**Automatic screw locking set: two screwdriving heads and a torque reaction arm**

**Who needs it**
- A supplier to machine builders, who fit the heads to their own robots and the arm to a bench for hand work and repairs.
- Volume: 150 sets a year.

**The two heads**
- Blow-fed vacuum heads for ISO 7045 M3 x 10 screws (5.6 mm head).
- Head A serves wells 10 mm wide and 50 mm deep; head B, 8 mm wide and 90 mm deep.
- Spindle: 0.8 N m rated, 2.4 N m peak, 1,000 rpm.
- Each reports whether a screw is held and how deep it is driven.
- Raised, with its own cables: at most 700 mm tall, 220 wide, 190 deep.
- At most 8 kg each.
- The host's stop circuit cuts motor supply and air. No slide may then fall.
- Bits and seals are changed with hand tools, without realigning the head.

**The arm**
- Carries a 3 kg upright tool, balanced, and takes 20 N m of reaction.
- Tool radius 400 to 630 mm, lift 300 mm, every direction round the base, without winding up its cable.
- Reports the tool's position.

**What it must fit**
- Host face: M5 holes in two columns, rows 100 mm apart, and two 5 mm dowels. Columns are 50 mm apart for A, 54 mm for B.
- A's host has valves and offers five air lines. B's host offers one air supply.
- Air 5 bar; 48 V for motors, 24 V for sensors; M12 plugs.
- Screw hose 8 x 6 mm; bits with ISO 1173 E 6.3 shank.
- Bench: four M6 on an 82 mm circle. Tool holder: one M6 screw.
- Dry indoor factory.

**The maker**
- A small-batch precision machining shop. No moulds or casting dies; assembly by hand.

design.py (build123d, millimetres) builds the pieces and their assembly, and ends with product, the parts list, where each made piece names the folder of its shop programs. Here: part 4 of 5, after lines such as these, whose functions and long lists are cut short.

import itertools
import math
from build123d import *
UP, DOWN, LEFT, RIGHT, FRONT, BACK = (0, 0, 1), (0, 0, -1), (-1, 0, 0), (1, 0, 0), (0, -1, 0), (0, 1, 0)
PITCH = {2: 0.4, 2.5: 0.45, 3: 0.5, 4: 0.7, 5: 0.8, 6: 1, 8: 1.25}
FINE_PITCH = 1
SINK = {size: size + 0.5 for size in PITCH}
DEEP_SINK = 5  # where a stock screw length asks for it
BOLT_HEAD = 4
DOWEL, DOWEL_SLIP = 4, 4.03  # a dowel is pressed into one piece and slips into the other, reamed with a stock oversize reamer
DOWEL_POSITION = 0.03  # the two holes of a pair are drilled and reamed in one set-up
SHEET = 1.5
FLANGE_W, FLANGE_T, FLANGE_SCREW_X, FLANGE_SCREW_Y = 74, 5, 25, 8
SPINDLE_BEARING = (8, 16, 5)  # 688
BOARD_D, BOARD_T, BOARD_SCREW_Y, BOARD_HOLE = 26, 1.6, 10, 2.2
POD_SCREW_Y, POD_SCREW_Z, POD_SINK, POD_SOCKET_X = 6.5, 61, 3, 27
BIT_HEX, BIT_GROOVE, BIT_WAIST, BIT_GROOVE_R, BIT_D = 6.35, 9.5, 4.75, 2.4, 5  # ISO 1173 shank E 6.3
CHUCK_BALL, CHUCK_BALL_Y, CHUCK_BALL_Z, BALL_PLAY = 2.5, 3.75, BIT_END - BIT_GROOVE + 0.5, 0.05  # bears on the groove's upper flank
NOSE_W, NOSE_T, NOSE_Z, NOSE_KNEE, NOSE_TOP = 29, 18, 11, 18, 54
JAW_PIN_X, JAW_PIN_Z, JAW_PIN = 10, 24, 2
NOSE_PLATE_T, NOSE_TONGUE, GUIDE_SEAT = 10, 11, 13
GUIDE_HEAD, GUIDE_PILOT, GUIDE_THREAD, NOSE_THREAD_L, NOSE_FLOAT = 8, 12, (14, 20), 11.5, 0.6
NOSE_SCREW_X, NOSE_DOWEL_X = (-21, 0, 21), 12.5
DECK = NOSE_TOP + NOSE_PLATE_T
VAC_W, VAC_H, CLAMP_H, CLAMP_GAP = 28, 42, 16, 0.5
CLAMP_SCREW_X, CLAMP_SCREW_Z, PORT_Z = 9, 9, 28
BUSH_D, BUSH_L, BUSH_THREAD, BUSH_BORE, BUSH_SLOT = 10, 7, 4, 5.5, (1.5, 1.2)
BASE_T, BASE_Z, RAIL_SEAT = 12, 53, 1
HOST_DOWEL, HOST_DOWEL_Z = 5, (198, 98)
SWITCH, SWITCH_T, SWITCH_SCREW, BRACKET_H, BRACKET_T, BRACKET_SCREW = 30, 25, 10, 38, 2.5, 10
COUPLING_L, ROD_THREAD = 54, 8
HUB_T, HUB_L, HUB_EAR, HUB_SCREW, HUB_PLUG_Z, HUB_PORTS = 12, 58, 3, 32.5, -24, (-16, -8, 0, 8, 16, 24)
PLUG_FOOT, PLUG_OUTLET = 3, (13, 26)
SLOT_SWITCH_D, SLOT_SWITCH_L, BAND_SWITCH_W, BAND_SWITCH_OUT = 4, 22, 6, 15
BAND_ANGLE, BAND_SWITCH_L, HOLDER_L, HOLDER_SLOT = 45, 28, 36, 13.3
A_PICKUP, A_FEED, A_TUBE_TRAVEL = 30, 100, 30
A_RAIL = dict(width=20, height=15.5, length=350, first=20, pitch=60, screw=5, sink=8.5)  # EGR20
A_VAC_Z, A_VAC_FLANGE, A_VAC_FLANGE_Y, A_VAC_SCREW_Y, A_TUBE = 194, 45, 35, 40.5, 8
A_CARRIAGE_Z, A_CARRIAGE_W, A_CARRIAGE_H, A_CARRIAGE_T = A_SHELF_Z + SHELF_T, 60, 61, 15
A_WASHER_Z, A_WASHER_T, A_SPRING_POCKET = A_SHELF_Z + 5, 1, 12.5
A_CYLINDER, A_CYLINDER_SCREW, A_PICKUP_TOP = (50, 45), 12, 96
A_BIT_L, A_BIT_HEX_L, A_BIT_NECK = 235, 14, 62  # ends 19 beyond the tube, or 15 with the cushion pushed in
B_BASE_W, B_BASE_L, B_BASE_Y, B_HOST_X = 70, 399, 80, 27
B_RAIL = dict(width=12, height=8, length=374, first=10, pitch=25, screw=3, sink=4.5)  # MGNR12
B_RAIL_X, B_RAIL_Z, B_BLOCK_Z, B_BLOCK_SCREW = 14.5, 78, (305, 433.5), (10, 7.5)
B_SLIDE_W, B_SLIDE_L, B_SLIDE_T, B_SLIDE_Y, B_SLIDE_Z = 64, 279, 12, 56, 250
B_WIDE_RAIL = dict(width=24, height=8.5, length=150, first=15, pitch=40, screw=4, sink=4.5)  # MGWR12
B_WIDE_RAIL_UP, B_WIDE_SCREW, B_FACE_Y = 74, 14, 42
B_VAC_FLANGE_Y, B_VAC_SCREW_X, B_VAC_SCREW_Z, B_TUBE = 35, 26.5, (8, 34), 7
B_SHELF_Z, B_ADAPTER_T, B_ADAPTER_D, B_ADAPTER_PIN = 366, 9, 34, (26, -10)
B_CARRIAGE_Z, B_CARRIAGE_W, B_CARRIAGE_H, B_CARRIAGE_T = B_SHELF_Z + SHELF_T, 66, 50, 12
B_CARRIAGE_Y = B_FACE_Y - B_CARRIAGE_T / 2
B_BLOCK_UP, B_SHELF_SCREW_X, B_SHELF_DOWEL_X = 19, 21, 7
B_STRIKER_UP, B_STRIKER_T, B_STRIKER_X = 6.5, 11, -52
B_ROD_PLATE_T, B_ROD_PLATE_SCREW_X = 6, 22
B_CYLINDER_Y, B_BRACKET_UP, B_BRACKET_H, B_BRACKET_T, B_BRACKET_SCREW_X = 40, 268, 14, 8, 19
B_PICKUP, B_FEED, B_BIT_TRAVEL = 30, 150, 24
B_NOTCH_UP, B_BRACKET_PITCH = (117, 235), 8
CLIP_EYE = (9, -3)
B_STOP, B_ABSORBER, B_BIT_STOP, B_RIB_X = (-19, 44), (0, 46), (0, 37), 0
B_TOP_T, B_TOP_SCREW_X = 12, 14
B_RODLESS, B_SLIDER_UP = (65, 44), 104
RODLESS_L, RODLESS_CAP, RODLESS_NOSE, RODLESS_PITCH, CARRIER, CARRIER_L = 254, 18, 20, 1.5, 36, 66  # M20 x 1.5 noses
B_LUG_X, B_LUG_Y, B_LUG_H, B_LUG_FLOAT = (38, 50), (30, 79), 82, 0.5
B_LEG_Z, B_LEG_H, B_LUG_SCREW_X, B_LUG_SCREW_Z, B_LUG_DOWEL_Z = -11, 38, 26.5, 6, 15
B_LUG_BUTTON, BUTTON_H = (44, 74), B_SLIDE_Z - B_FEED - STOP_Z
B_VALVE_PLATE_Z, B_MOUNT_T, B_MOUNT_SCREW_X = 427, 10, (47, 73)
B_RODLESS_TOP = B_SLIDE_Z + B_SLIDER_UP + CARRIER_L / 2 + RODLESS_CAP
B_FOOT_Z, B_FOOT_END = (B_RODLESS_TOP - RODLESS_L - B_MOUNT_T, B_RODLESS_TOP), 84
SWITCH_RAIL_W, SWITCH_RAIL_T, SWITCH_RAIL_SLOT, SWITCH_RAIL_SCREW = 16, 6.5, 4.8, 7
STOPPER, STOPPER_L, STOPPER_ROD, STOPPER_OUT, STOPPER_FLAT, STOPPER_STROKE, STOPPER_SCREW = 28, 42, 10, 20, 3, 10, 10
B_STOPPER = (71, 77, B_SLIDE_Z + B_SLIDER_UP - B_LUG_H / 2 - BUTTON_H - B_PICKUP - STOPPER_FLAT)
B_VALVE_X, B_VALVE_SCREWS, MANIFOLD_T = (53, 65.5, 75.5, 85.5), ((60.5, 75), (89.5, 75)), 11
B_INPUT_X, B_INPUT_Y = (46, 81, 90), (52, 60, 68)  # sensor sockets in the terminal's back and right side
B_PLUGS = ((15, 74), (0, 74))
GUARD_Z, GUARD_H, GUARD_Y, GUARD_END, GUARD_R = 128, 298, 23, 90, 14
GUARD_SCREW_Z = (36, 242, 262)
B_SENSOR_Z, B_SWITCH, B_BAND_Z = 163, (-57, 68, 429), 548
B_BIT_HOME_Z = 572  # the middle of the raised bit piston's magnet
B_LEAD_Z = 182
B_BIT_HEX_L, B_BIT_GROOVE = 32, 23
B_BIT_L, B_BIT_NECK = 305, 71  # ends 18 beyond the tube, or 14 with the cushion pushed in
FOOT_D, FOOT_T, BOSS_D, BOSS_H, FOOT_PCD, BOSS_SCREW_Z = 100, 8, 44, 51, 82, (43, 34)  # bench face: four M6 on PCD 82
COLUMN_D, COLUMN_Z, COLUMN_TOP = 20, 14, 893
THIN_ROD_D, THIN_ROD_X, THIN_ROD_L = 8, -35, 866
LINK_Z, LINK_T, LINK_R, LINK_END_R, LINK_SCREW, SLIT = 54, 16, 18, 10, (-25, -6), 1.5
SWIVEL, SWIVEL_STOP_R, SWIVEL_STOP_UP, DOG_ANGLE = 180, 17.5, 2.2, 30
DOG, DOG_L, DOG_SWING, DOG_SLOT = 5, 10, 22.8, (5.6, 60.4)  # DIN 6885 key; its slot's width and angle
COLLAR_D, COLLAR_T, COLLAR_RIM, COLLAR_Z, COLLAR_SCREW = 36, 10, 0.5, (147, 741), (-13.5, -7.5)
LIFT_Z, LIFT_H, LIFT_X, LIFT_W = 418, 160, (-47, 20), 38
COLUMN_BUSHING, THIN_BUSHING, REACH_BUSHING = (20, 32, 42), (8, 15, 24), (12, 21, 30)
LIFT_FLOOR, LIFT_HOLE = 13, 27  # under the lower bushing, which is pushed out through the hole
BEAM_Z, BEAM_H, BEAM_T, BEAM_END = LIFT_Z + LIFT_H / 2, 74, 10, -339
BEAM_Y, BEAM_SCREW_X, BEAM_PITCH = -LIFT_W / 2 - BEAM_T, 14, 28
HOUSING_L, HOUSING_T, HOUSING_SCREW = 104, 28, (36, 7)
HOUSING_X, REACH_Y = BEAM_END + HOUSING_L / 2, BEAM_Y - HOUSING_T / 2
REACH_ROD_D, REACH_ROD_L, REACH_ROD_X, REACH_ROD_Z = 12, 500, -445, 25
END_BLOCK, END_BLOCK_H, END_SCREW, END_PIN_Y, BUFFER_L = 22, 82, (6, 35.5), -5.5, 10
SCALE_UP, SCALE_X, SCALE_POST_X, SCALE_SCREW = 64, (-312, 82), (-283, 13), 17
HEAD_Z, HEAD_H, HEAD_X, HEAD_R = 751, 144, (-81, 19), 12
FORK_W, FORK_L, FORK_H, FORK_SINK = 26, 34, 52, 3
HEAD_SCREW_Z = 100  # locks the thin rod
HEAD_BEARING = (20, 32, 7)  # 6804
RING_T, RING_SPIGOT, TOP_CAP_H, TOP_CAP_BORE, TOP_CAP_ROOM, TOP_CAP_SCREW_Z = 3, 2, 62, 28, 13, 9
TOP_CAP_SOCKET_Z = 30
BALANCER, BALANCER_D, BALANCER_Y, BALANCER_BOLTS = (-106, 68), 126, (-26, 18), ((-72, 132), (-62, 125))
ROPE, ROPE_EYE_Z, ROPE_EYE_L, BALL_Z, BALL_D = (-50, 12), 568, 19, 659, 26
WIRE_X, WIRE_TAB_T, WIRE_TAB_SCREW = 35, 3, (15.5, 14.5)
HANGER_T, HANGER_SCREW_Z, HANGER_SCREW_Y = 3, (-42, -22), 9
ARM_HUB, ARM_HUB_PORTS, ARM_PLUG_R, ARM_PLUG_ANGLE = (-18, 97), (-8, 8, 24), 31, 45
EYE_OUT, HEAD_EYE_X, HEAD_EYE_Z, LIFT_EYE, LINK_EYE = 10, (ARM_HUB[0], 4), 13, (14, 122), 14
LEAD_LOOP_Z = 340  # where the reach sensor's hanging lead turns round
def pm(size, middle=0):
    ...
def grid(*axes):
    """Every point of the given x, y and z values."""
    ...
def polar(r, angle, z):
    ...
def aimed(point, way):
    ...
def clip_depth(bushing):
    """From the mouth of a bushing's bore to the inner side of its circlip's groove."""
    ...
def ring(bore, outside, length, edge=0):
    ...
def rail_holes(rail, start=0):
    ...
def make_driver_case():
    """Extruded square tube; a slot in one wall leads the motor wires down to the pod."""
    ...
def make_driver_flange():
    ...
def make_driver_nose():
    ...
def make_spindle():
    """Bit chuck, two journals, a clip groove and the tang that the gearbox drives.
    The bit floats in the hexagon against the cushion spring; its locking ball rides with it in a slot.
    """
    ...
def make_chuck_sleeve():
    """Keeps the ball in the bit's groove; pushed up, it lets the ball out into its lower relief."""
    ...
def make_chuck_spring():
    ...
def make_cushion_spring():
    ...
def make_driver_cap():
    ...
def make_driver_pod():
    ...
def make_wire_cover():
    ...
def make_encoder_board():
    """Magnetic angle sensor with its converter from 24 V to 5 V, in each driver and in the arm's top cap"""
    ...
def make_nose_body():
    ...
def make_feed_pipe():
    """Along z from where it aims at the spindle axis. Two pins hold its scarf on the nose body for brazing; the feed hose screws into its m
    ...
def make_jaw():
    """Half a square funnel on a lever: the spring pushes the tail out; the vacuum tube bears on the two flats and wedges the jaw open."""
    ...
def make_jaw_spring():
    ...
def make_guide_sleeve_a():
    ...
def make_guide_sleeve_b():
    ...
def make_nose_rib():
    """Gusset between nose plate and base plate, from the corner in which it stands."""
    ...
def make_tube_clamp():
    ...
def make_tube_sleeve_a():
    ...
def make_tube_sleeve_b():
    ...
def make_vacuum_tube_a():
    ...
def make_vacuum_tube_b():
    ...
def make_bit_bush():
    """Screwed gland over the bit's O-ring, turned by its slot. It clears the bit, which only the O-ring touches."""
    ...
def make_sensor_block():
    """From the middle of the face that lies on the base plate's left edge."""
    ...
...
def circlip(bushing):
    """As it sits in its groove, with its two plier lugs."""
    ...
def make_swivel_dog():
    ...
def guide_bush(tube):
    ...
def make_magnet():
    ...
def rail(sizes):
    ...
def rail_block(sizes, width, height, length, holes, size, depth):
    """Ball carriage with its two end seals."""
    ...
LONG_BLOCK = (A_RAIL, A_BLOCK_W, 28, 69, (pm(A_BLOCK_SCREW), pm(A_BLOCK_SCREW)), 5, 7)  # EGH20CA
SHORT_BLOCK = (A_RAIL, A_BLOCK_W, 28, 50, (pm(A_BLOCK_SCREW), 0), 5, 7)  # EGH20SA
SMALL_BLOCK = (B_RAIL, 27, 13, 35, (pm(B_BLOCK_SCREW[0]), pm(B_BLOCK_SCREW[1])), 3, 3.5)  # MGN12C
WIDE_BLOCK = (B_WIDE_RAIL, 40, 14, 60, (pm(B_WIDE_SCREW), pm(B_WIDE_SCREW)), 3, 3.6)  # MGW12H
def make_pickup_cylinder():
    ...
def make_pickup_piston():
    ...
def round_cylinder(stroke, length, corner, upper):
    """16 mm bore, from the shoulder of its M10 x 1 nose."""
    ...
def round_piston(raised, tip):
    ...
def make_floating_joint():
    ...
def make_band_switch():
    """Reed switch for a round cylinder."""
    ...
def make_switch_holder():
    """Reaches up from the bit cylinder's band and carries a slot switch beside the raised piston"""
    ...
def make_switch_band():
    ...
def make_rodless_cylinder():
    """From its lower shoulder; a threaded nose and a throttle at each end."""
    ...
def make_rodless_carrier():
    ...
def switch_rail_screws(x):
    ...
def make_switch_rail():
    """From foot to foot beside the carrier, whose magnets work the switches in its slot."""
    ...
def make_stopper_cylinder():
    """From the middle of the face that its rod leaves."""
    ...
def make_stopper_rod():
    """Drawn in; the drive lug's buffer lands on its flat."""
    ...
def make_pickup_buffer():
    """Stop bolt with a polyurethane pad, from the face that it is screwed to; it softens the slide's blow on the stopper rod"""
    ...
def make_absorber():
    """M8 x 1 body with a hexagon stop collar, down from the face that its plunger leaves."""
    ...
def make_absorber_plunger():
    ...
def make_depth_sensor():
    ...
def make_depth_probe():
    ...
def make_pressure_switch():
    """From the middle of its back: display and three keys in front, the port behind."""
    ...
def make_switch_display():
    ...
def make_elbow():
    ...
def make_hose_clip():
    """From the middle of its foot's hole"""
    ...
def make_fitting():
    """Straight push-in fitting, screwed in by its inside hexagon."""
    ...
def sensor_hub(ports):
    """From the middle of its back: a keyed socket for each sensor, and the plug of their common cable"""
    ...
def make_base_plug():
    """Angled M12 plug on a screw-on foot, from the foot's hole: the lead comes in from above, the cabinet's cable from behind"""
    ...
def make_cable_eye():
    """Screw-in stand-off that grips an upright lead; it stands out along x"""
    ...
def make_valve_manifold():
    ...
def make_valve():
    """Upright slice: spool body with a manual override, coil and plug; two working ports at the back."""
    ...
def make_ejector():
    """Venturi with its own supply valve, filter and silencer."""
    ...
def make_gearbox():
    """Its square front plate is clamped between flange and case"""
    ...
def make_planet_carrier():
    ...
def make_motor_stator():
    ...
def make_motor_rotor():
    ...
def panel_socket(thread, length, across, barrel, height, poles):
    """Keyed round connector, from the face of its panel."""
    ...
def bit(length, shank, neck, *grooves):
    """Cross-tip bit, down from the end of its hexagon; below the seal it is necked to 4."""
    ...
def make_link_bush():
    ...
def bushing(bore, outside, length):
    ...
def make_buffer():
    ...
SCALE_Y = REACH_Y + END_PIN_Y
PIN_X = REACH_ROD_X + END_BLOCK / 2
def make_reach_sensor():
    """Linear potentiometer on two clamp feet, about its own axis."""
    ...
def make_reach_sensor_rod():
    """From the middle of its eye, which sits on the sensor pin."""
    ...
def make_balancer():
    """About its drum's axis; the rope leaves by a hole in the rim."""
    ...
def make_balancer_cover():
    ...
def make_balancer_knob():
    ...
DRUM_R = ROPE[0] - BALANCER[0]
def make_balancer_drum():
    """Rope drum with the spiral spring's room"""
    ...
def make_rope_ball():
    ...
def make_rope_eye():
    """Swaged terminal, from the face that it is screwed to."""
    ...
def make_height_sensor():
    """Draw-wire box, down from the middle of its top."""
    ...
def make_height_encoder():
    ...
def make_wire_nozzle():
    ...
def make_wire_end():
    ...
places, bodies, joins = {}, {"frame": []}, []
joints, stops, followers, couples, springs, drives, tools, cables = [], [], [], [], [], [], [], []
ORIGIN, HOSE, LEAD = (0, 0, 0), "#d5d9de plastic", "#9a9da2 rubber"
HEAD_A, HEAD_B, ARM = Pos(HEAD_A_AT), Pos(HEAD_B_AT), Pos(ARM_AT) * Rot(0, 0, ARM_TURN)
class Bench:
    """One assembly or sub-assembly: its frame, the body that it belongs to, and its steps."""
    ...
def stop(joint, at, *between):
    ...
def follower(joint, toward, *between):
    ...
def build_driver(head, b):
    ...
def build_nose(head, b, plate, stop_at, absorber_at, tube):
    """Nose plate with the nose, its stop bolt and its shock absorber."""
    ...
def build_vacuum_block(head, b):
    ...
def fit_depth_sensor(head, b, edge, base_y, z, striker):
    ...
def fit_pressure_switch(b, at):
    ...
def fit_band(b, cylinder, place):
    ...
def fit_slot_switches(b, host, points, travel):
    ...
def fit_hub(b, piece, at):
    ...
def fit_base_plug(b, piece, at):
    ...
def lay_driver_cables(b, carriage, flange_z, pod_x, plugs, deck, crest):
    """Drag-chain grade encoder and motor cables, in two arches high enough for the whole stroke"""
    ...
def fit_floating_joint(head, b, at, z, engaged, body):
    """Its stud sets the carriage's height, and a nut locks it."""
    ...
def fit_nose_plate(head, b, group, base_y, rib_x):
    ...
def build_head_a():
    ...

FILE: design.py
def build_head_b():
    b, slide, carriage = Bench(HEAD_B, "frame"), "B slide", "B carriage"
    floor, middle, edge = B_BASE_Y + RAIL_SEAT, B_BASE_Y + BASE_T / 2, B_BASE_W / 2
    s = b.aside((0, 0, B_SLIDE_Z), slide)
    s.steps = b.steps
    b.put("Base plate B", (0, B_BASE_Y, BASE_Z), FRONT, 50)
    b.step([b.copy("Rail 12", (x, floor, B_RAIL_Z)) for x in pm(B_RAIL_X)], FRONT, 20)
    b.screws("Screw M3x10", grid(pm(B_RAIL_X), floor - B_RAIL["height"] + B_RAIL["sink"], rail_holes(B_RAIL, B_RAIL_Z)), FRONT)
    for z in B_BLOCK_Z:
        b.step([b.copy("Block 12", (x, floor, z), slide) for x in pm(B_RAIL_X)], UP, 180)
    b.put("Top stop", (0, B_BASE_Y, BASE_Z + B_BASE_L), UP, 20)
    b.screws("Screw M4x16", grid(pm(B_TOP_SCREW_X), middle, BASE_Z + B_BASE_L + B_TOP_T - SINK[4]), UP)

    pair, leg = s.aside(), B_SLIDER_UP + B_LEG_Z
    plate = pair.put("Slide plate", (0, B_SLIDE_Y, 0))
    pair.dowels("Dowel 4x20", grid(B_LUG_SCREW_X, B_LUG_Y[1] - 20, pm(B_LUG_DOWEL_Z, leg)), BACK, plate)
    pair.put("Drive lug", (0, 0, B_SLIDER_UP), BACK, 50)
    pair.screws("Screw M4x16", grid(B_LUG_SCREW_X, B_SLIDE_Y + SINK[4], pm(B_LUG_SCREW_Z, leg)), FRONT)
    pair.screws("Pickup buffer", [(*B_LUG_BUTTON, B_SLIDER_UP - B_LUG_H / 2)], DOWN)
    b.take("B slide plate", pair, FRONT, 30)
    s.screws("Screw M3x10", slide_block_holes(B_SLIDE_Y + DEEP_SINK), FRONT)
    s.put("Wide rail", (0, B_SLIDE_Y, B_WIDE_RAIL_UP), FRONT, 20)
    s.screws("Screw M4x12", grid(0, B_SLIDE_Y - B_WIDE_RAIL["height"] + B_WIDE_RAIL["sink"], rail_holes(B_WIDE_RAIL, B_WIDE_RAIL_UP)), FRONT)
    b.put("Wide block", (0, B_SLIDE_Y, B_CARRIAGE_Z + B_BLOCK_UP), UP, 180, carriage)

    vacuum = s.aside()
    _, tube = build_vacuum_block("B", vacuum)
    buttons = vacuum.screws("Stop button", [(*B_STOP, 0), (*B_ABSORBER, 0)], DOWN)
    pair = vacuum.aside()
    bit_stop = pair.put("Stop bolt M6x60", (*B_BIT_STOP, B_SHELF_Z - B_BIT_TRAVEL - BOLT_HEAD - B_SLIDE_Z))
    pair.put("Nut M6", (*B_BIT_STOP, VAC_H), DOWN, 30)
    vacuum.take("B bit stop", pair, UP, 30)
    b.take("B vacuum group", vacuum, FRONT, 30)
    s.dowels("Dowel 4x20", grid(pm(B_VAC_SCREW_X), B_SLIDE_Y + 10, VAC_H / 2), FRONT, plate)
    s.screws("Screw M4x25", grid(pm(B_VAC_SCREW_X), B_VAC_FLANGE_Y + SINK[4], B_VAC_SCREW_Z), FRONT)
    s.put("Elbow", Pos(0, -VAC_W / 2, PORT_Z) * Rot(90, 0, 0), FRONT, 20)

    c, crown = b.aside(body=carriage), B_CARRIAGE_Z + B_CARRIAGE_H
    shelf = c.put("Shelf B", (0, 0, B_SHELF_Z))
    c.put("Carriage B", (0, 0, B_CARRIAGE_Z), UP, 20)
    c.dowels("Dowel 4x20", grid(pm(B_SHELF_DOWEL_X), B_CARRIAGE_Y, B_SHELF_Z + 20) + grid(pm(B_ADAPTER_PIN[0]), B_ADAPTER_PIN[1], B_SHELF_Z + 20), DOWN, shelf)
    c.screws("Screw M4x16", grid(pm(B_SHELF_SCREW_X), B_CARRIAGE_Y, B_SHELF_Z + SINK[4]), DOWN)
    c.put("Rod plate", (0, 0, crown), UP, 20)
    c.screws("Screw M3x8", grid(pm(B_ROD_PLATE_SCREW_X), B_CARRIAGE_Y, crown + B_ROD_PLATE_T - SINK[3]), UP)
    fit_floating_joint("B", c, (0, B_CYLINDER_Y), crown, B_ROD_PLATE_T, carriage)
    striker = c.put("Striker B", (0, 0, B_CARRIAGE_Z + B_STRIKER_UP), LEFT, 20)
    c.screws("Screw M4x20", [(B_STRIKER_X + SINK[4], B_CARRIAGE_Y, B_CARRIAGE_Z + B_STRIKER_UP)], LEFT)
    b.take("B carriage group", c, FRONT, 130)
    c.steps = b.steps
    c.screws("Screw M3x10", grid(pm(B_WIDE_SCREW), B_FACE_Y - B_CARRIAGE_T + DEEP_SINK, pm(B_WIDE_SCREW, B_CARRIAGE_Z + B_BLOCK_UP)), FRONT)
    c.put("Driver adapter", (0, 0, B_CARRIAGE_Z), UP, 170)
    c.screws("Set screw M5x5", grid(pm(B_ADAPTER_PIN[0]), -B_ADAPTER_D / 2, B_CARRIAGE_Z + B_ADAPTER_T / 2), FRONT)
    s.put("Cylinder bracket", (0, 0, B_BRACKET_UP), FRONT, 100)
    s.screws("Screw M4x12", grid(pm(B_BRACKET_SCREW_X), B_SLIDE_Y - B_BRACKET_T + SINK[4], B_BRACKET_UP), FRONT)
    clip = (B_BRACKET_SCREW_X, B_SLIDE_Y, B_BRACKET_UP - 2 * B_BRACKET_PITCH)
    s.put("Hose clip", clip, FRONT, 20)
    s.screws("Screw M4x10", [(clip[0], clip[1] - 2, clip[2])], FRONT)
    bit_drive = s.unit("Bit cylinder", "Bit piston", carriage, (0, B_CYLINDER_Y, B_BRACKET_UP + B_BRACKET_H / 2), UP, 70)
    band = Pos(0, B_CYLINDER_Y, B_BAND_Z - B_SLIDE_Z) * Rot(0, 0, BAND_ANGLE)
    reed = s.aside(band)
    fit_slot_switches(reed, reed.put("Switch holder"), [(HOLDER_SLOT, 0, B_BIT_HOME_Z - B_BAND_Z - SLOT_SWITCH_L / 2)], 30)
    s.take("B bit home switch", reed, polar(1, BAND_ANGLE, 0), 12)
    fit_band(s, bit_drive[0], band)

    nose = b.aside()
    bolt, plunger = build_nose("B", nose, "Nose plate B", B_STOP, B_ABSORBER, tube)
    fit_nose_plate("B", b, nose, B_BASE_Y, B_RIB_X)

    # The stopper's rod is run out under the drive lug, so that the tube waits over the screw until the vacuum switch answers.
    # The feed valve's middle position then takes the thrust off the rod while it is drawn in.
    catch = b.aside()
    catch.put("Stopper bracket")
    stopper = catch.unit("Stopper cylinder", "Stopper rod", "B stopper rod", B_STOPPER, RIGHT, 30)
    catch.screws("Screw M3x45", stopper_screws(B_STOPPER[0] + STOPPER_L - SINK[3]), RIGHT)
    b.take("B pick-up stop", catch, RIGHT, 50)
    drive, home = b.aside(), B_SLIDE_Z + B_SLIDER_UP
    feed = drive.step([drive.copy("Rodless cylinder", (*B_RODLESS, B_RODLESS_TOP - RODLESS_L)), drive.copy("Rodless carrier", (*B_RODLESS, home), slide)])
    for z, face, way in zip(B_FOOT_Z, (0, B_MOUNT_T), (DOWN, UP)):
        drive.put("Cylinder foot", (0, 0, z), way, 30)
        drive.screws("Nut M20x1.5", [(*B_RODLESS, z + face)], way)
    track = drive.aside((B_FOOT_END, B_RODLESS[1], B_FOOT_Z[0]))
    track.steps = drive.steps
    switches = [(B_FOOT_END + SWITCH_RAIL_SLOT, B_RODLESS[1], home - down - SLOT_SWITCH_L / 2) for down in (B_FEED, B_PICKUP, 0)]
    switch_rail = track.put("Switch rail", ORIGIN, RIGHT, 20)
    track.screws("Screw M3x12", switch_rail_screws(SWITCH_RAIL_T), RIGHT)
    fit_slot_switches(drive, switch_rail, switches, 240)
    b.take("B feed drive", drive, RIGHT, 90)
    deck = B_VALVE_PLATE_Z + B_MOUNT_T
    b.put("Valve plate", (0, 0, B_VALVE_PLATE_Z), RIGHT, 70)
    b.screws("Screw M4x16", ear_screws(B_BASE_Y + BASE_T - SINK[4], 0), BACK)
    b.put("Guard", (0, 0, GUARD_Z), FRONT, 150)
    b.screws("Button screw M3x8", grid(edge + SHEET, middle, [GUARD_Z + z for z in GUARD_SCREW_Z]), RIGHT)
    b.put("Valve manifold", (0, 0, deck), UP, 180)
    b.screws("Screw M4x16", [(*point, deck + MANIFOLD_T - SINK[4]) for point in B_VALVE_SCREWS], UP)
    for piece, x in zip(("Ejector", "Valve", "Valve", "Valve"), B_VALVE_X):
        b.put(piece, (x, 0, deck + MANIFOLD_T), UP, 170)

    b.put("Switch bracket B", (0, 0, B_SWITCH[2]), LEFT, 40)
    b.screws("Button screw M3x8", grid(-edge - BRACKET_T, middle, pm(BRACKET_SCREW, B_SWITCH[2])), LEFT)
    fit_pressure_switch(b, B_SWITCH)
    fit_depth_sensor("B", b, -edge, B_BASE_Y, B_SENSOR_Z, striker)
    lay_driver_cables(b, carriage, B_CARRIAGE_Z + B_ADAPTER_T, -POD_SOCKET_X, B_PLUGS, BASE_Z + B_BASE_L + B_TOP_T, 617)

    driver = b.aside(Pos(0, 0, B_CARRIAGE_Z + B_ADAPTER_T) * Rot(0, 0, 180), carriage)
    build_driver("B", driver)
    b.take("B driver", driver, UP, 550)
    c.screws("Screw M4x20", grid(pm(FLANGE_SCREW_X), FLANGE_SCREW_Y, B_SHELF_Z + DEEP_SINK), DOWN)

    b.joint("B feed", "slide", slide, (0, floor, B_BLOCK_Z[0]), DOWN, [0, B_FEED])
    b.joint("B bit", "slide", carriage, (0, B_SLIDE_Y, B_CARRIAGE_Z + B_BLOCK_UP), DOWN, [0, B_BIT_TRAVEL], on=slide)
    b.joint("B stopper", "slide", "B stopper rod", Vector(B_STOPPER) + (STOPPER_L / 3, 0, 0), LEFT, [0, STOPPER_STROKE])
    stop("B feed", 0, *feed)
    stop("B feed", B_FEED, buttons[0], bolt)
    stop("B bit", B_BIT_TRAVEL, shelf, bit_stop)
    follower("B lower absorber", -1, plunger, buttons[1])
    drives.append({"joint": "B feed", "by": feed, "rated": 157, "peak": 188, "speed": 300})  # at 5 and 6 bar
    drives.append({"joint": "B bit", "by": bit_drive, "rated": 86, "peak": 104, "speed": 100})  # its regulator is set to 2.5 bar, 50 N, for M3
    drives.append({"joint": "B stopper", "by": stopper, "rated": 61, "peak": 74, "speed": 200})

    # Hoses and leads to the valve terminal
    f, (ejector, bit_valve, stop_valve, feed_valve), (low, high) = "frame", B_VALVE_X, (deck + 25, deck + 41)
    eye, inputs = (clip[0] + CLIP_EYE[0], clip[1] + CLIP_EYE[1], clip[2] + B_SLIDE_Z), deck + MANIFOLD_T / 2
    b.cable(4, HOSE, (f, (73, 65, 396), RIGHT), (f, (87, 78, 402), (0, 1, 0.6)), (f, (85.5, 89, 425), UP), (f, (85.5, 89, low - 13), UP), (f, (feed_valve, 75, low), FRONT))
    b.cable(4, HOSE, (f, (73, 65, 160), RIGHT), (f, (89, 59, 178), UP), (f, (89, 59, 295), UP), (f, (92, 91, 390), UP), (f, (91, 92, high - 15), UP), (f, (feed_valve, 75, high), FRONT))
    b.cable(4, HOSE, (f, (88, 77, 295), UP), (f, (97, 86, 370), UP), (f, (97, 94, 440), UP), (f, (86, 99, low - 3), LEFT), (f, (stop_valve, 75, low), FRONT))
    b.cable(4, HOSE, (f, (106, 77, 295), UP), (f, (102, 86, 370), UP), (f, (102, 94, 455), UP), (f, (88, 99, high - 3), LEFT), (f, (stop_valve, 75, high), FRONT))
    b.cable(4, HOSE, (slide, (0, 55, 542), UP), (slide, (14, 59, 560), (1, 0.2, 0)), (f, (71, 95, 490), DOWN), (f, (bit_valve, 75, low), FRONT))
    b.cable(4, HOSE, (slide, (8, 55, 588), RIGHT), (f, (36, 76, 545), (0.4, 0.3, -1)), (f, (bit_valve, 90, 495), DOWN), (f, (bit_valve, 75, high), FRONT))
    b.cable(4, HOSE, (slide, (20, -24, 278), RIGHT), (slide, (38, -8, 282), BACK), (slide, (35.5, 20, 320), UP), (slide, (35.5, 20, 436), UP),
            (slide, (*eye[:2], eye[2] - 8), UP), (slide, (*eye[:2], eye[2] + 24), UP), (f, (38, 70, 572), (0.5, 1, 0)), (f, (ejector, 90, 500), DOWN),
            (f, (ejector, 75, high), FRONT))
    b.cable(4, HOSE, (f, (-57, 88, 450), UP), (f, (-34, 77, 478), RIGHT), (f, (22, 77, 478), RIGHT), (f, (42, 90, 466), (1, 0.2, -0.4)), (f, (ejector, 75, low), FRONT))
    vacuum_x, bit_x, depth_x = B_INPUT_X
    b.cable(2.5, LEAD, (f, (-47, 62, 444), UP), (f, (-28, 73, 474), RIGHT), (f, (22, 73, 474), RIGHT), (f, (44, 89, 452), (0.4, 0, -1)), (f, (vacuum_x, B_BASE_Y, inputs), FRONT))
    reed_top = Vector(0, B_CYLINDER_Y, 0) + polar(HOLDER_SLOT, BAND_ANGLE, B_BIT_HOME_Z + SLOT_SWITCH_L / 2)
    b.cable(2.5, LEAD, (slide, reed_top, (1, -0.2, 1)), (slide, (30, 51, 590), (1, 0.4, -0.2)), (f, (bit_x, 89, 495), DOWN), (f, (bit_x, 89, inputs + 9), DOWN),
            (f, (bit_x, B_BASE_Y, inputs), FRONT))
    b.cable(2.5, LEAD, (f, (-48.5, B_BASE_Y, B_LEAD_Z), BACK), (f, (-37, 90, B_LEAD_Z), RIGHT), (f, (75, 90, B_LEAD_Z), RIGHT), (f, (95, 60, 235), UP), (f, (95, 60, 300), UP),
            (f, (98, 80, 400), UP), (f, (96, 88, inputs - 9), UP), (f, (depth_x, B_BASE_Y, inputs), FRONT))
    for k, ((x, y, z), socket) in enumerate(zip(switches, reversed(B_INPUT_Y))):
        z, lane = z + SLOT_SWITCH_L, y + 9 - 3 * k
        b.cable(2.5, LEAD, (f, (x, y, z), (1, 0, 1)), (f, (98, lane, z + 22), UP), (f, (99, lane, 400), UP), (f, (102, socket, inputs - 8), UP), (f, (94, socket, inputs), LEFT))
    return b


def build_arm():
    b, head, lift, rods = Bench(ARM, "frame"), "arm head", "arm lift", "arm rods"
    base = b.put("Arm base", ORIGIN, UP, 50)
    column = b.put("Column", (0, 0, COLUMN_Z), UP, 60)
    b.screws("Screw M8x20", [(0, 0, SINK[8])], DOWN)
    b.screws("Set screw M6x12", [(-BOSS_D / 2, 0, BOSS_SCREW_Z[0])], LEFT)
    b.screws("Set screw M6x12", [(0, -BOSS_D / 2, BOSS_SCREW_Z[1])], FRONT)
    fit_base_plug(b, "Arm plug", Pos(polar(ARM_PLUG_R, ARM_PLUG_ANGLE, FOOT_T)) * Rot(0, 0, ARM_PLUG_ANGLE - 90))
    dog = b.put("Swivel dog", Pos(polar(SWIVEL_STOP_R, DOG_ANGLE, BOSS_H + SWIVEL_STOP_UP - DOG)) * Rot(0, 0, DOG_ANGLE), UP, 20, "swivel dog")
    link = b.aside((0, 0, LINK_Z), head)
    lower = link.put("Lower link")
    joins.append([link.put("Link bush", ORIGIN, DOWN, 30), lower, "press"])
    link.dowels("Dowel 4x10", [polar(SWIVEL_STOP_R, DOG_ANGLE + SWIVEL, 10 - SWIVEL_STOP_UP)], DOWN, lower)
    link.put("Cable eye", Plane(LINK_EYE_AT, x_dir=LINK_FLANK, z_dir=UP).location, LINK_FLANK, 20)
    b.take("lower link", link, UP, 860)

    def collar(z, body=None):
        name = b.put("Collar", (0, 0, z), UP, COLUMN_TOP + 20 - z, body)
        b.screws("Screw M3x16", [(*COLLAR_SCREW, z + COLLAR_T / 2)], FRONT, body=body)
        return name

    lift_stop = collar(COLLAR_Z[0], "lower stop")
    g, top = b.aside(body=lift), LIFT_Z + LIFT_H
    housing = g.put("Lift housing", (0, 0, LIFT_Z))
    g.put("Column bushing", (0, 0, LIFT_Z + LIFT_FLOOR), UP, LIFT_H)
    g.put("Bushing spacer", (0, 0, LIFT_Z + LIFT_FLOOR + COLUMN_BUSHING[2]), UP, LIFT_H)
    for name, x, sizes in (("Column", 0, COLUMN_BUSHING), ("Thin rod", THIN_ROD_X, THIN_BUSHING)):
        g.put(f"{name} bushing", (x, 0, top - clip_depth(sizes) - sizes[2]), UP, 60)
        joins.append([g.put(f"{name} circlip", (x, 0, top - clip_depth(sizes)), UP, 20), housing, "snap"])
    g.put("Cable eye", (LIFT_X[1], LIFT_EYE[0], LIFT_Z + LIFT_EYE[1]), RIGHT, 20)
    g.put("Wire tab", (0, 0, top), UP, 20)
    g.screws("Screw M3x8", grid(WIRE_TAB_SCREW[0], pm(WIRE_TAB_SCREW[1]), top + WIRE_TAB_T), UP)
    g.put("Wire end", (WIRE_X, 0, top + WIRE_TAB_T), UP, 20)
    g.screws("Nut M3", [(WIRE_X, 0, top)], DOWN)
    g.put("Beam", (0, BEAM_Y, BEAM_Z), FRONT, 20)
    g.screws("Screw M5x12", beam_screws(BEAM_Y + SINK[5], BEAM_Z), FRONT)
    box = g.aside((HOUSING_X, REACH_Y, BEAM_Z))
    guide = box.put("Reach housing")
    mouth = HOUSING_L / 2 - clip_depth(REACH_BUSHING)
    box.screws("Reach spacer", grid(REACH_BUSHING[2] - mouth, 0, pm(REACH_ROD_Z)), RIGHT)
    for hand in (-1, 1):
        box.screws("Reach bushing", grid(hand * (mouth - REACH_BUSHING[2]), 0, pm(REACH_ROD_Z)), (hand, 0, 0))
        joins.extend([clip, guide, "snap"] for clip in box.screws("Reach circlip", grid(hand * mouth, 0, pm(REACH_ROD_Z)), (hand, 0, 0)))
    buffer, = box.screws("Buffer", [(-HOUSING_L / 2, 0, 0)], LEFT)
    g.take("reach housing", box, FRONT, 20)
    g.screws("Screw M5x12", grid(pm(HOUSING_SCREW[0], HOUSING_X), BEAM_Y + BEAM_T - SINK[5], pm(HOUSING_SCREW[1], BEAM_Z)), BACK)
    bars = g.step([g.copy("Reach rod", aimed((REACH_ROD_X, REACH_Y, z), RIGHT), rods) for z in pm(REACH_ROD_Z, BEAM_Z)], LEFT, 420)
    for x, way in ((PIN_X, LEFT), (PIN_X + REACH_ROD_L - END_BLOCK, RIGHT)):
        end = g.put("End block", (x, REACH_Y, BEAM_Z), way, 40, rods)
        g.screws("Screw M3x16", grid(pm(END_SCREW[0], x), REACH_Y - END_BLOCK / 2 + SINK[3], pm(END_SCREW[1], BEAM_Z)), FRONT, body=rods)
        joins.extend([end, bar, "clamp"] for bar in bars)
    g.put("Sensor pin", (PIN_X, SCALE_Y, BEAM_Z + END_BLOCK_H / 2), UP, 70, rods)
    g.step([g.copy("Reach sensor", (0, SCALE_Y, BEAM_Z + SCALE_UP)), g.copy("Reach sensor rod", (PIN_X, SCALE_Y, BEAM_Z + SCALE_UP), rods)], UP, 70)
    g.screws("Nut M5", [(PIN_X, SCALE_Y, BEAM_Z + SCALE_UP + 3)], UP, body=rods)
    g.screws("Screw M4x20", grid(SCALE_POST_X, SCALE_Y + 6.5, pm(SCALE_SCREW, BEAM_Z + SCALE_UP)), FRONT)
    b.take("lift", g, UP, 500)
    joins.append([collar(COLLAR_Z[1]), column, "clamp"])

    h, crown = b.aside(body=head), HEAD_Z + HEAD_H
    block_, race = h.put("Head", (0, 0, HEAD_Z)), crown - RING_SPIGOT
    for z, way in ((HEAD_Z, DOWN), (race - HEAD_BEARING[2], UP)):
        outer, _ = h.unit("Head bearing outer", "Head bearing inner", "frame", (0, 0, z), way, 20)
        joins.append([outer, block_, "press"])  # the inner rings slide on, between collar and plug
        if way == DOWN:
            h.put("Bearing spacer", (0, 0, z + HEAD_BEARING[2]), UP, HEAD_H, "frame")
    h.put("Sensor hanger", (HEAD_X[1], 0, crown), RIGHT, 20)
    h.screws("Button screw M3x8", grid(HEAD_X[1] + HANGER_T, 0, [crown + z for z in HANGER_SCREW_Z]), RIGHT)
    reel, encoder, _ = h.step([h.copy(piece, (WIRE_X, 0, crown - HANGER_T)) for piece in ("Height sensor", "Height encoder", "Wire nozzle")], RIGHT, 40)
    joins.append([encoder, reel, "press"])  # its maker screws it onto this spigot
    h.screws("Button screw M3x8", grid(WIRE_X, pm(HANGER_SCREW_Y), crown), UP)
    hub = (BALANCER[0], 0, HEAD_Z + BALANCER[1])
    case, _, _, drum = h.step([h.copy("Balancer", hub), h.copy("Balancer cover", hub), h.copy("Balancer knob", hub),
                               h.copy("Balancer drum", hub, "balancer drum")], LEFT, 60)
    h.screws("Screw M4x35", [(x, FORK_SINK - LIFT_W / 2, HEAD_Z + z) for x, z in BALANCER_BOLTS], FRONT)
    fit_hub(h, "Arm hub", Pos(ARM_HUB[0], LIFT_W / 2, HEAD_Z + ARM_HUB[1]) * Rot(0, 0, 90))
    for x in HEAD_EYE_X:
        h.put("Cable eye", Pos(x, LIFT_W / 2, HEAD_Z + HEAD_EYE_Z) * Rot(0, 0, 90), BACK, 20)
    b.take("head", h, UP, 160)
    h.steps = b.steps
    plug = b.put("Column plug", (0, 0, race), UP, 30)
    joins.append([b.put("Magnet", (0, 0, race + 11), UP, 20), plug, "glue"])
    h.put("Cap ring", (0, 0, crown), UP, 30)
    thin = h.put("Thin rod", (THIN_ROD_X, 0, LINK_Z), UP, 870)
    h.screws("Screw M5x16", [(*LINK_SCREW, LINK_Z + LINK_T / 2)], FRONT)
    h.screws("Set screw M6x12", [(THIN_ROD_X, THIN_ROD_D / 2 + 12, HEAD_Z + HEAD_SCREW_Z)], BACK)
    lid = h.aside((0, 0, crown + RING_T))
    cap = lid.put("Top cap")
    lid.screws("Sensor socket", [(0, LINK_R, TOP_CAP_SOCKET_Z)], BACK)  # its pigtail hangs out below, and is plugged into the loose board
    lid.put("Encoder board", Pos(0, 0, TOP_CAP_ROOM) * Rot(180, 0, 0), DOWN, 30)
    lid.screws("Screw M2x6", grid(0, pm(BOARD_SCREW_Y), TOP_CAP_ROOM - BOARD_T), DOWN)
    lid.cable(3, LEAD, (head, (0, 0, TOP_CAP_ROOM), UP), (head, (0, LINK_R - 8, TOP_CAP_SOCKET_Z), BACK))
    b.take("top cap", lid, UP, 40)
    h.screws("Screw M5x16", [(*LINK_SCREW, crown + RING_T + TOP_CAP_SCREW_Z)], FRONT)
    joins.extend([[lower, thin, "clamp"], [cap, thin, "clamp"]])
    ball = b.put("Rope ball", (*ROPE, BALL_Z), BACK, 60, lift)  # ball and eye stay on the rope, which swings in through the head's slot
    b.put("Rope eye", (LIFT_X[0], ROPE[1], ROPE_EYE_Z), BACK, 60, lift)
    b.screws("Screw M4x12", [(LIFT_X[0] - 5, ROPE[1], ROPE_EYE_Z)], LEFT, body=lift)

    low, high = COLLAR_Z[0] + COLLAR_T - COLLAR_RIM - LIFT_Z, HEAD_Z - BALL_Z - BALL_D / 2
    lowest = LINK_Z + LINK_T - COLLAR_Z[0]
    near, far = REACH_ROD_X + END_BLOCK + BUFFER_L - BEAM_END, REACH_ROD_X + REACH_ROD_L - END_BLOCK - BEAM_END - HOUSING_L
    b.joint("arm swivel", "hinge", head, (0, 0, HEAD_Z + HEAD_H / 2), UP, list(pm(SWIVEL)))
    b.joint("swivel dog", "hinge", "swivel dog", (0, 0, BOSS_H), UP, list(pm(DOG_SWING)))
    followers.append({"joint": "swivel dog", "between": [dog, "Dowel 4x10-1"], "pushed": True})
    for hand in (-1, 1):
        stop("arm swivel", hand * SWIVEL, dog, base)
        stop("swivel dog", hand * DOG_SWING, dog, base)
    # The spiral spring between drum and case balances the lift, and no brake holds it
    h.joint("arm lift", "slide", lift, (0, 0, BEAM_Z), UP, [low + lowest, high], after={"lower stop": lowest}, holds_by=[drum, case])
    b.joint("lower stop", "slide", "lower stop", (0, 0, COLLAR_Z[0] + COLLAR_T / 2), UP, [lowest, -low], holds_by=[lift_stop, column])
    stop("lower stop", lowest, lift_stop, lower)
    stop("lower stop", -low, lift_stop, housing)
    g.joint("arm reach", "slide", rods, (HOUSING_X, REACH_Y, BEAM_Z), LEFT, [near, far])
    h.joint("balancer drum", "hinge", "balancer drum", hub, FRONT)
    couples.append({"follows": "balancer drum", "drive": "arm lift", "ratio": math.degrees(1 / DRUM_R), "cable": True})
    stop("arm lift", low + lowest, housing, lift_stop)
    stop("arm lift", high, ball, block_)  # drawn fast; clamped lower on the rope, the ball gives 59 more lift
    stop("arm reach", near, "End block-1", buffer)
    stop("arm reach", far, end, guide)
    b.cable(2, "steel", ("balancer drum", (hub[0], ROPE[1], hub[2] + DRUM_R), RIGHT), (head, (*ROPE, hub[2]), DOWN),
            (lift, (*ROPE, BALL_Z), DOWN), (lift, (*ROPE, ROPE_EYE_Z + ROPE_EYE_L), DOWN))
    b.cable(0.6, "steel", (head, (WIRE_X, 0, crown - HANGER_T - 70), DOWN), (lift, (WIRE_X, 0, top + WIRE_TAB_T + 8), DOWN))

    # The sensors' leads meet in the hub. The reach sensor's hangs in a loop for the lift; the common cable has one on the base for the swivel
    (trunk, loop), behind, face = HEAD_EYE_X, LIFT_W / 2 + EYE_OUT, LIFT_W / 2 + HUB_T
    common, reach, height, angle = (HEAD_Z + ARM_HUB[1] + z for z in (HUB_PLUG_Z, *ARM_HUB_PORTS))
    beside, foot = (LIFT_X[1] + EYE_OUT, LIFT_EYE[0]), Vector(LINK_EYE_AT) + Vector(LINK_FLANK) * EYE_OUT + (0, 0, LINK_Z)
    b.cable(5, LEAD, (lift, (SCALE_X[1] + 15, SCALE_Y, BEAM_Z + SCALE_UP), RIGHT), (lift, (113, -32, 562), BACK), (lift, (48, 12, 562), LEFT),
            (lift, (*beside, LIFT_Z + LIFT_EYE[1] + 4), DOWN), (lift, (*beside, LEAD_LOOP_Z), DOWN), (head, (loop, behind, LEAD_LOOP_Z), UP),
            (head, (loop, behind, HEAD_Z + 20), UP), (head, (-6, 48, reach - 14), (-0.4, 0, 1)), (head, (trunk, face - 5, reach), FRONT))
    b.cable(5, LEAD, (head, (WIRE_X + 40, -21, crown - HANGER_T - 45), (0, -1, -1)), (head, (75, -8, 815), BACK), (head, (2, 50, height), LEFT), (head, (trunk, face - 5, height), FRONT))
    b.cable(5, LEAD, (head, (0, LINK_R + 9, crown + RING_T + TOP_CAP_SOCKET_Z), BACK), (head, (-4, 48, 908), DOWN), (head, (-14, 48, angle + 20), DOWN),
            (head, (trunk, face - 5, angle), FRONT))
    b.cable(5, LEAD, (head, (trunk, face + 2, common), BACK), (head, (trunk, 50, common - 16), DOWN), (head, (trunk, behind, HEAD_Z + HEAD_EYE_Z + 4), DOWN),
            (head, (trunk, behind, HEAD_Z), DOWN), (head, foot, DOWN), (head, (-14, 46, 26), BACK), ("frame", (16, 74, 40), (1, 0, 0.7)), ("frame", (34, 50, 60), FRONT),
            ("frame", polar(ARM_PLUG_R + PLUG_OUTLET[0], ARM_PLUG_ANGLE, FOOT_T + PLUG_OUTLET[1]), DOWN))
    tools.append({"on": "End block-1", "at": b.point((REACH_ROD_X, REACH_Y, BEAM_Z)), "payload_kg": 3})
    return b


A_COUPLING_Z = DECK + A_PICKUP_TOP - ROD_THREAD
A_ROD_TIP = A_COUPLING_Z + COUPLING_L - ROD_THREAD - A_CARRIAGE_Z
B_ROD_TIP = B_CARRIAGE_Z + B_CARRIAGE_H + COUPLING_L - ROD_THREAD - (B_SLIDE_Z + B_BRACKET_UP + B_BRACKET_H / 2)

# ================================================================ pieces
ALU, RED, GREY, DARK, PALE = "aluminium 6061-T6", "#d3222a anodised", "#77797c anodised", "#4c4d52 anodised", "#c9ccd2 anodised"


def threads(points, way, d, depth, male=False, pitch=None):
    return [{"male": male, "d": d, "pitch": pitch or PITCH[d], "from": list(point), "to": list(Vector(point) + Vector(way) * depth)} for point in points]


def made(name, material, finish, **words):
    return {name: {"folder": name.lower().replace(" ", "_"), "material": material, "finish": finish, **words}}


def bought(name, sold_as, finish=None, grams=None, **words):
    return {name: {"bought": sold_as, **({"finish": finish, "grams": grams} if finish else {}), **words}}


def copies(name, piece):
    return [place * piece for place in places[name]]


def dowelled(face, points, d=DOWEL):
    """The face on which a piece seats, and its reamed dowel holes."""
    return {"general": "ISO 2768-mK", "datums": [face, *points[:2]],
            "features": [{"at": point, "d": d, "size": "H7", "position": DOWEL_POSITION} for point in points]}


def base_tolerances(host_x):
    """A base plate has the dowel holes of its nose plate and those of the host."""
    face = (0, BASE_T, HOST_DOWEL_Z[0])
    nose = dowelled(face, grid(pm(NOSE_DOWEL_X), BASE_T / 2, NOSE_TOP + NOSE_PLATE_T / 2 - BASE_Z))
    host = dowelled(face, host_dowels(host_x, BASE_T / 2), HOST_DOWEL)
    return {**nose, "features": nose["features"] + host["features"]}


def block_threads(sizes, width, height, length, holes, size, depth):
    return threads(grid(holes[0], -height, holes[1]), BACK, size, depth)


SLEEVE_THREAD = threads([(0, 0, -GUIDE_THREAD[0])], DOWN, 12, GUIDE_THREAD[1] - GUIDE_THREAD[0], male=True, pitch=FINE_PITCH)
NOSE_THREAD = threads([ORIGIN], DOWN, 10, 10, male=True, pitch=FINE_PITCH)
BUSH_SEAT = threads([(0, 0, VAC_H)], DOWN, BUSH_D, BUSH_THREAD + FINE_PITCH, pitch=FINE_PITCH)
POWDER, DARK_PAINT = "#555657 paint", "#4c4d52 paint"
PICKUP = "compact air cylinder 20 x 30, double acting, magnetic piston, with two meter-out throttles"
FEED = "round air cylinder 16 x 100, double acting, magnetic piston, with two meter-out throttles"
BIT_FEED = "round air cylinder 16 x 25, double acting, magnetic piston, with two meter-out throttles"
RODLESS = "magnetically coupled rodless air cylinder 20 x 152, with bumpers and two meter-out throttles"
PICKUP_STOP = "stopper air cylinder 16 x 10, double acting, non-rotating rod with a flat, with fittings"
ABSORBER = "shock absorber M8 x 1 with cap and stop collar, 6 mm stroke, spring return"
DEPTH = "linear potentiometer 30 mm, 5 kohm, spring return"
VACUUM_SWITCH = "digital vacuum pressure switch 30 x 30, 24 V"
VALVES = "valve terminal 24 V: one 5/3 pressure-centre and two 5/2 solenoid valves, pilot check valves with hand vents, regulator for the bit, vacuum ejector, six inputs, M12 plug"
GEARMOTOR = "brushless servo motor 28 mm, 48 V 100 W, with planetary gearbox 16:1"
REACH = "linear potentiometer 350 mm, 5 kohm"
SPRING_BALANCER = "spring balancer 3.5 to 7 kg with tension knob, rope, ball stop and eye"
DRAW_WIRE = "draw-wire encoder 600 mm, 24 V"

if __name__ == "__main__":
    order = build_head_a().steps + build_head_b().steps + build_arm().steps
    assembly = Compound(children=[
        *copies("Driver case", make_driver_case()),  # Driver case
        *copies("Driver flange", make_driver_flange()),  # Driver flange
        *copies("Driver nose", make_driver_nose()),  # Driver nose
        *copies("Spindle", make_spindle()),  # Spindle
        *copies("Chuck sleeve", make_chuck_sleeve()),  # Chuck sleeve
        *copies("Chuck spring", make_chuck_spring()),  # Chuck spring
        *copies("Cushion spring", make_cushion_spring()),  # Cushion spring
        *copies("Driver cap", make_driver_cap()),  # Driver cap
        *copies("Driver pod", make_driver_pod()),  # Driver pod
        *copies("Wire cover", make_wire_cover()),  # Wire cover
        *copies("Encoder board", make_encoder_board()),  # Encoder board
        *copies("Nose body", make_nose_body()),  # Nose body
        *copies("Feed pipe", make_feed_pipe()),  # Feed pipe
        *copies("Jaw", make_jaw()),  # Jaw

        *copies("Jaw spring", make_jaw_spring()),  # Jaw spring
        *copies("Guide sleeve A", make_guide_sleeve_a()),  # Guide sleeve A
        *copies("Guide sleeve B", make_guide_sleeve_b()),  # Guide sleeve B
        *copies("Nose rib", make_nose_rib()),  # Nose rib
        *copies("Tube clamp", make_tube_clamp()),  # Tube clamp
        *copies("Tube sleeve A", make_tube_sleeve_a()),  # Tube sleeve A
        *copies("Tube sleeve B", make_tube_sleeve_b()),  # Tube sleeve B
        *copies("Vacuum tube A", make_vacuum_tube_a()),  # Vacuum tube A
        *copies("Vacuum tube B", make_vacuum_tube_b()),  # Vacuum tube B
        *copies("Bit bush", make_bit_bush()),  # Bit bush
        *copies("Sensor block", make_sensor_block()),  # Sensor block
        *copies("Base plate A", make_base_plate_a()),  # Base plate A
        *copies("Nose plate A", make_nose_plate_a()),  # Nose plate A
        *copies("Top bracket", make_top_bracket()),  # Top bracket
        *copies("Vacuum block A", make_vacuum_block_a()),  # Vacuum block A
        *copies("Guide rod", make_guide_rod()),  # Guide rod
        *copies("Tube spring", make_tube_spring()),  # Tube spring
        *copies("Shelf A", make_shelf_a()),  # Shelf A
        *copies("Carriage A", make_carriage_a()),  # Carriage A
        *copies("Striker A", make_striker_a()),  # Striker A
        *copies("Switch bracket A", make_switch_bracket_a()),  # Switch bracket A
        *copies("Junction block", make_junction_block()),  # Junction block
        *copies("Plug plate", make_plug_plate()),  # Plug plate
        *copies("Base plate B", make_base_plate_b()),  # Base plate B
        *copies("Nose plate B", make_nose_plate_b()),  # Nose plate B
        *copies("Top stop", make_top_stop()),  # Top stop
        *copies("Slide plate", make_slide_plate()),  # Slide plate
        *copies("Vacuum block B", make_vacuum_block_b()),  # Vacuum block B
        *copies("Shelf B", make_shelf_b()),  # Shelf B
        *copies("Driver adapter", make_driver_adapter()),  # Driver adapter
        *copies("Carriage B", make_carriage_b()),  # Carriage B
        *copies("Rod plate", make_rod_plate()),  # Rod plate
        *copies("Cylinder bracket", make_cylinder_bracket()),  # Cylinder bracket
        *copies("Striker B", make_striker_b()),  # Striker B
        *copies("Drive lug", make_drive_lug()),  # Drive lug
        *copies("Stopper bracket", make_stopper_bracket()),  # Stopper bracket
        *copies("Cylinder foot", make_cylinder_foot()),  # Cylinder foot
        *copies("Valve plate", make_valve_plate()),  # Valve plate
        *copies("Guard", make_guard()),  # Guard
        *copies("Switch bracket B", make_switch_bracket_b()),  # Switch bracket B
        *copies("Arm base", make_arm_base()),  # Arm base
        *copies("Column", make_column()),  # Column
        *copies("Thin rod", make_thin_rod()),  # Thin rod
        *copies("Reach rod", make_reach_rod()),  # Reach rod
        *copies("Lower link", make_lower_link()),  # Lower link
        *copies("Top cap", make_top_cap()),  # Top cap
        *copies("Collar", make_collar()),  # Collar
        *copies("Lift housing", make_lift_housing()),  # Lift housing
        *copies("Bushing spacer", make_bushing_spacer()),  # Bushing spacer
        *copies("Reach spacer", make_reach_spacer()),  # Reach spacer
        *copies("Bearing spacer", make_bearing_spacer()),  # Bearing spacer
        *copies("Beam", make_beam()),  # Beam
        *copies("Reach housing", make_reach_housing()),  # Reach housing
        *copies("End block", make_end_block()),  # End block
        *copies("Sensor pin", make_sensor_pin()),  # Sensor pin
        *copies("Head", make_head()),  # Head
        *copies("Cap ring", make_cap_ring()),  # Cap ring
        *copies("Column plug", make_column_plug()),  # Column plug
        *copies("Sensor hanger", make_sensor_hanger()),  # Sensor hanger
        *copies("Wire tab", make_wire_tab()),  # Wire tab
        *copies("Screw M2x5", cap_screw(2, 5)),  # Screw M2x5
        *copies("Screw M2x6", cap_screw(2, 6)),  # Screw M2x6
        *copies("Screw M2x20", cap_screw(2, 20)),  # Screw M2x20
        *copies("Screw M3x8", cap_screw(3, 8)),  # Screw M3x8
        *copies("Screw M3x10", cap_screw(3, 10)),  # Screw M3x10
        *copies("Screw M3x12", cap_screw(3, 12)),  # Screw M3x12
        *copies("Screw M3x16", cap_screw(3, 16)),  # Screw M3x16
        *copies("Screw M3x45", cap_screw(3, 45)),  # Screw M3x45
        *copies("Screw M4x8", cap_screw(4, 8)),  # Screw M4x8
        *copies("Screw M4x10", cap_screw(4, 10)),  # Screw M4x10
        *copies("Screw M4x12", cap_screw(4, 12)),  # Screw M4x12
        *copies("Screw M4x16", cap_screw(4, 16)),  # Screw M4x16
        *copies("Screw M4x20", cap_screw(4, 20)),  # Screw M4x20
        *copies("Screw M4x25", cap_screw(4, 25)),  # Screw M4x25
        *copies("Screw M4x30", cap_screw(4, 30)),  # Screw M4x30
        *copies("Screw M4x35", cap_screw(4, 35)),  # Screw M4x35
        *copies("Screw M5x12", cap_screw(5, 12)),  # Screw M5x12
        *copies("Screw M5x16", cap_screw(5, 16)),  # Screw M5x16
        *copies("Screw M8x20", cap_screw(8, 20)),  # Screw M8x20
        *copies("Button screw M2.5x8", button_screw(2.5, 8)),  # Button screw M2.5x8
        *copies("Button screw M3x6", button_screw(3, 6)),  # Button screw M3x6
        *copies("Button screw M3x8", button_screw(3, 8)),  # Button screw M3x8
        *copies("Set screw M5x5", set_screw(5, 5)),  # Set screw M5x5
        *copies("Set screw M6x12", set_screw(6, 12)),  # Set screw M6x12
        *copies("Stop bolt M6x40", hex_bolt(6, 40, 10, BOLT_HEAD)),  # Stop bolt M6x40
        *copies("Stop bolt M6x60", hex_bolt(6, 60, 10, BOLT_HEAD)),  # Stop bolt M6x60
        *copies("Stop button", hex_bolt(6, 10, 10, BUTTON_H)),  # Stop button
        *copies("Pickup buffer", make_pickup_buffer()),  # Pickup buffer
        *copies("Hose clip", make_hose_clip()),  # Hose clip
        *copies("Nut M3", nut(3, 5.5, 2.4)),  # Nut M3
        *copies("Nut M5", nut(5, 8, 2.5)),  # Nut M5
        *copies("Nut M6", nut(6, 10, 3)),  # Nut M6
        *copies("Nut M8x1", nut(8, 13, 4)),  # Nut M8x1
        *copies("Nut M12x1", nut(12, 18, 6)),  # Nut M12x1
        *copies("Nut M20x1.5", nut(20, 30, 10)),  # Nut M20x1.5
        *copies("Washer M4", ring(4.3, 12, A_WASHER_T)),  # Washer M4
        *copies("Dowel 2x6", dowel(2, 6)),  # Dowel 2x6
        *copies("Dowel 2x8", dowel(2, 8)),  # Dowel 2x8
        *copies("Spring pin 2x18", ring(1.2, JAW_PIN, NOSE_T, 0.2)),  # Spring pin 2x18
        *copies("Dowel 4x10", dowel(4, 10)),  # Dowel 4x10
        *copies("Dowel 4x20", dowel(4, 20)),  # Dowel 4x20
        *copies("Swivel dog", make_swivel_dog()),  # Swivel dog
        *copies("Bit seal", o_ring(5, 1.5)),  # Bit seal
        *copies("Sleeve seal", o_ring(7.5, 1.5)),  # Sleeve seal
        *copies("Spindle bearing outer", outer_ring(*SPINDLE_BEARING)),  # Spindle bearing outer
        *copies("Spindle bearing inner", inner_ring(*SPINDLE_BEARING)),  # Spindle bearing inner
        *copies("Head bearing outer", outer_ring(*HEAD_BEARING)),  # Head bearing outer
        *copies("Head bearing inner", inner_ring(*HEAD_BEARING)),  # Head bearing inner
        *copies("Spindle clip", make_spindle_clip()),  # Spindle clip
        *copies("Chuck ball", Sphere(CHUCK_BALL / 2)),  # Chuck ball
        *copies("Chuck ring", make_chuck_ring()),  # Chuck ring
        *copies("Column circlip", circlip(COLUMN_BUSHING)),  # Column circlip
        *copies("Thin rod circlip", circlip(THIN_BUSHING)),  # Thin rod circlip
        *copies("Reach circlip", circlip(REACH_BUSHING)),  # Reach circlip
        *copies("Guide bush A", guide_bush(A_TUBE)),  # Guide bush A
        *copies("Guide bush B", guide_bush(B_TUBE)),  # Guide bush B
        *copies("Magnet", make_magnet()),  # Magnet
        *copies("Rail 20", rail(A_RAIL)),  # Rail 20
        *copies("Long block 20", rail_block(*LONG_BLOCK)),  # Long block 20
        *copies("Short block 20", rail_block(*SHORT_BLOCK)),  # Short block 20
        *copies("Rail 12", rail(B_RAIL)),  # Rail 12
        *copies("Block 12", rail_block(*SMALL_BLOCK)),  # Block 12
        *copies("Wide rail", rail(B_WIDE_RAIL)),  # Wide rail
        *copies("Wide block", rail_block(*WIDE_BLOCK)),  # Wide block
        *copies("Pickup cylinder", make_pickup_cylinder()),  # Pickup cylinder
        *copies("Pickup piston", make_pickup_piston()),  # Pickup piston
        *copies("Feed cylinder", round_cylinder(A_FEED, 156, 2, UP)),  # Feed cylinder
        *copies("Feed piston", round_piston(0, A_ROD_TIP)),  # Feed piston
        *copies("Bit cylinder", round_cylinder(25, 71, 8, RIGHT)),  # Bit cylinder
        *copies("Bit piston", round_piston(25, B_ROD_TIP)),  # Bit piston
        *copies("Floating joint", make_floating_joint()),  # Floating joint
        *copies("Rodless cylinder", make_rodless_cylinder()),  # Rodless cylinder
        *copies("Rodless carrier", make_rodless_carrier()),  # Rodless carrier
        *copies("Stopper cylinder", make_stopper_cylinder()),  # Stopper cylinder
        *copies("Stopper rod", make_stopper_rod()),  # Stopper rod
        *copies("Shock absorber", make_absorber()),  # Shock absorber
        *copies("Absorber plunger", make_absorber_plunger()),  # Absorber plunger
        *copies("Depth sensor", make_depth_sensor()),  # Depth sensor
        *copies("Depth probe", make_depth_probe()),  # Depth probe
        *copies("Pressure switch", make_pressure_switch()),  # Pressure switch
        *copies("Switch display", make_switch_display()),  # Switch display
        *copies("Elbow", make_elbow()),  # Elbow
        *copies("Fitting", make_fitting()),  # Fitting
        *copies("Band switch", make_band_switch()),  # Band switch
        *copies("Switch holder", make_switch_holder()),  # Switch holder
        *copies("Switch band", make_switch_band()),  # Switch band
        *copies("Slot switch", dowel(SLOT_SWITCH_D, SLOT_SWITCH_L)),  # Slot switch
        *copies("Switch rail", make_switch_rail()),  # Switch rail
        *copies("Sensor hub", sensor_hub(HUB_PORTS)),  # Sensor hub
        *copies("Arm hub", sensor_hub(ARM_HUB_PORTS)),  # Arm hub
        *copies("Signal plug", make_base_plug()),  # Signal plug
        *copies("Sensor plug", make_base_plug()),  # Sensor plug
        *copies("Power plug", make_base_plug()),  # Power plug
        *copies("Arm plug", make_base_plug()),  # Arm plug
        *copies("Cable eye", make_cable_eye()),  # Cable eye
        *copies("Valve manifold", make_valve_manifold()),  # Valve manifold
        *copies("Valve", make_valve()),  # Valve
        *copies("Ejector", make_ejector()),  # Ejector
        *copies("Gearbox", make_gearbox()),  # Gearbox
        *copies("Planet carrier", make_planet_carrier()),  # Planet carrier
        *copies("Motor stator", make_motor_stator()),  # Motor stator
        *copies("Motor rotor", make_motor_rotor()),  # Motor rotor
        *copies("Socket M12", panel_socket(12, 8, 16, 13, 10, 8)),  # Socket M12
        *copies("Power socket", panel_socket(12, 6, 14, 12, 8, 3)),  # Power socket
        *copies("Sensor socket", panel_socket(12, 8, 14, 12, 10, 8)),  # Sensor socket
        *copies("Bit A", bit(A_BIT_L, A_BIT_HEX_L, A_BIT_NECK, BIT_GROOVE)),  # Bit A
        *copies("Bit B", bit(B_BIT_L, B_BIT_HEX_L, B_BIT_NECK, BIT_GROOVE, B_BIT_GROOVE)),  # Bit B
        *copies("Link bush", make_link_bush()),  # Link bush
        *copies("Column bushing", bushing(*COLUMN_BUSHING)),  # Column bushing
        *copies("Thin rod bushing", bushing(*THIN_BUSHING)),  # Thin rod bushing
        *copies("Reach bushing", bushing(*REACH_BUSHING)),  # Reach bushing
        *copies("Buffer", make_buffer()),  # Buffer
        *copies("Reach sensor", make_reach_sensor()),  # Reach sensor
        *copies("Reach sensor rod", make_reach_sensor_rod()),  # Reach sensor rod
        *copies("Balancer", make_balancer()),  # Balancer
        *copies("Balancer cover", make_balancer_cover()),  # Balancer cover
        *copies("Balancer knob", make_balancer_knob()),  # Balancer knob
        *copies("Balancer drum", make_balancer_drum()),  # Balancer drum
        *copies("Rope ball", make_rope_ball()),  # Rope ball
        *copies("Rope eye", make_rope_eye()),  # Rope eye
        *copies("Height sensor", make_height_sensor()),  # Height sensor
        *copies("Height encoder", make_height_encoder()),  # Height encoder
        *copies("Wire nozzle", make_wire_nozzle()),  # Wire nozzle
        *copies("Wire end", make_wire_end()),  # Wire end
    ])

    product = {
        "name": "Automatic screw locking set: two screwdriving heads and a torque reaction arm",
        "yearly": 150,
        "pieces": {
            **made("Driver case", "aluminium 6063-T6", DARK),
            **made("Driver flange", "steel C45", DARK_PAINT),
            **made("Driver nose", ALU, DARK),
            **made("Spindle", "alloy steel 42CrMo4", "nickel"),
            **made("Chuck sleeve", "stainless steel 420", "stainless steel"),
            **made("Chuck spring", "spring steel", "steel"),
            **made("Cushion spring", "spring steel", "steel"),
            **made("Driver cap", ALU, RED),
            **made("Driver pod", ALU, DARK),
            **made("Wire cover", ALU, DARK),
            **made("Encoder board", "FR4", "green plastic"),
            **made("Nose body", "stainless steel 304", "stainless steel", threads=threads([(0, 0, NOSE_TOP)], DOWN, 12, NOSE_THREAD_L, pitch=FINE_PITCH)),
            **made("Feed pipe", "stainless steel 304", "stainless steel"),
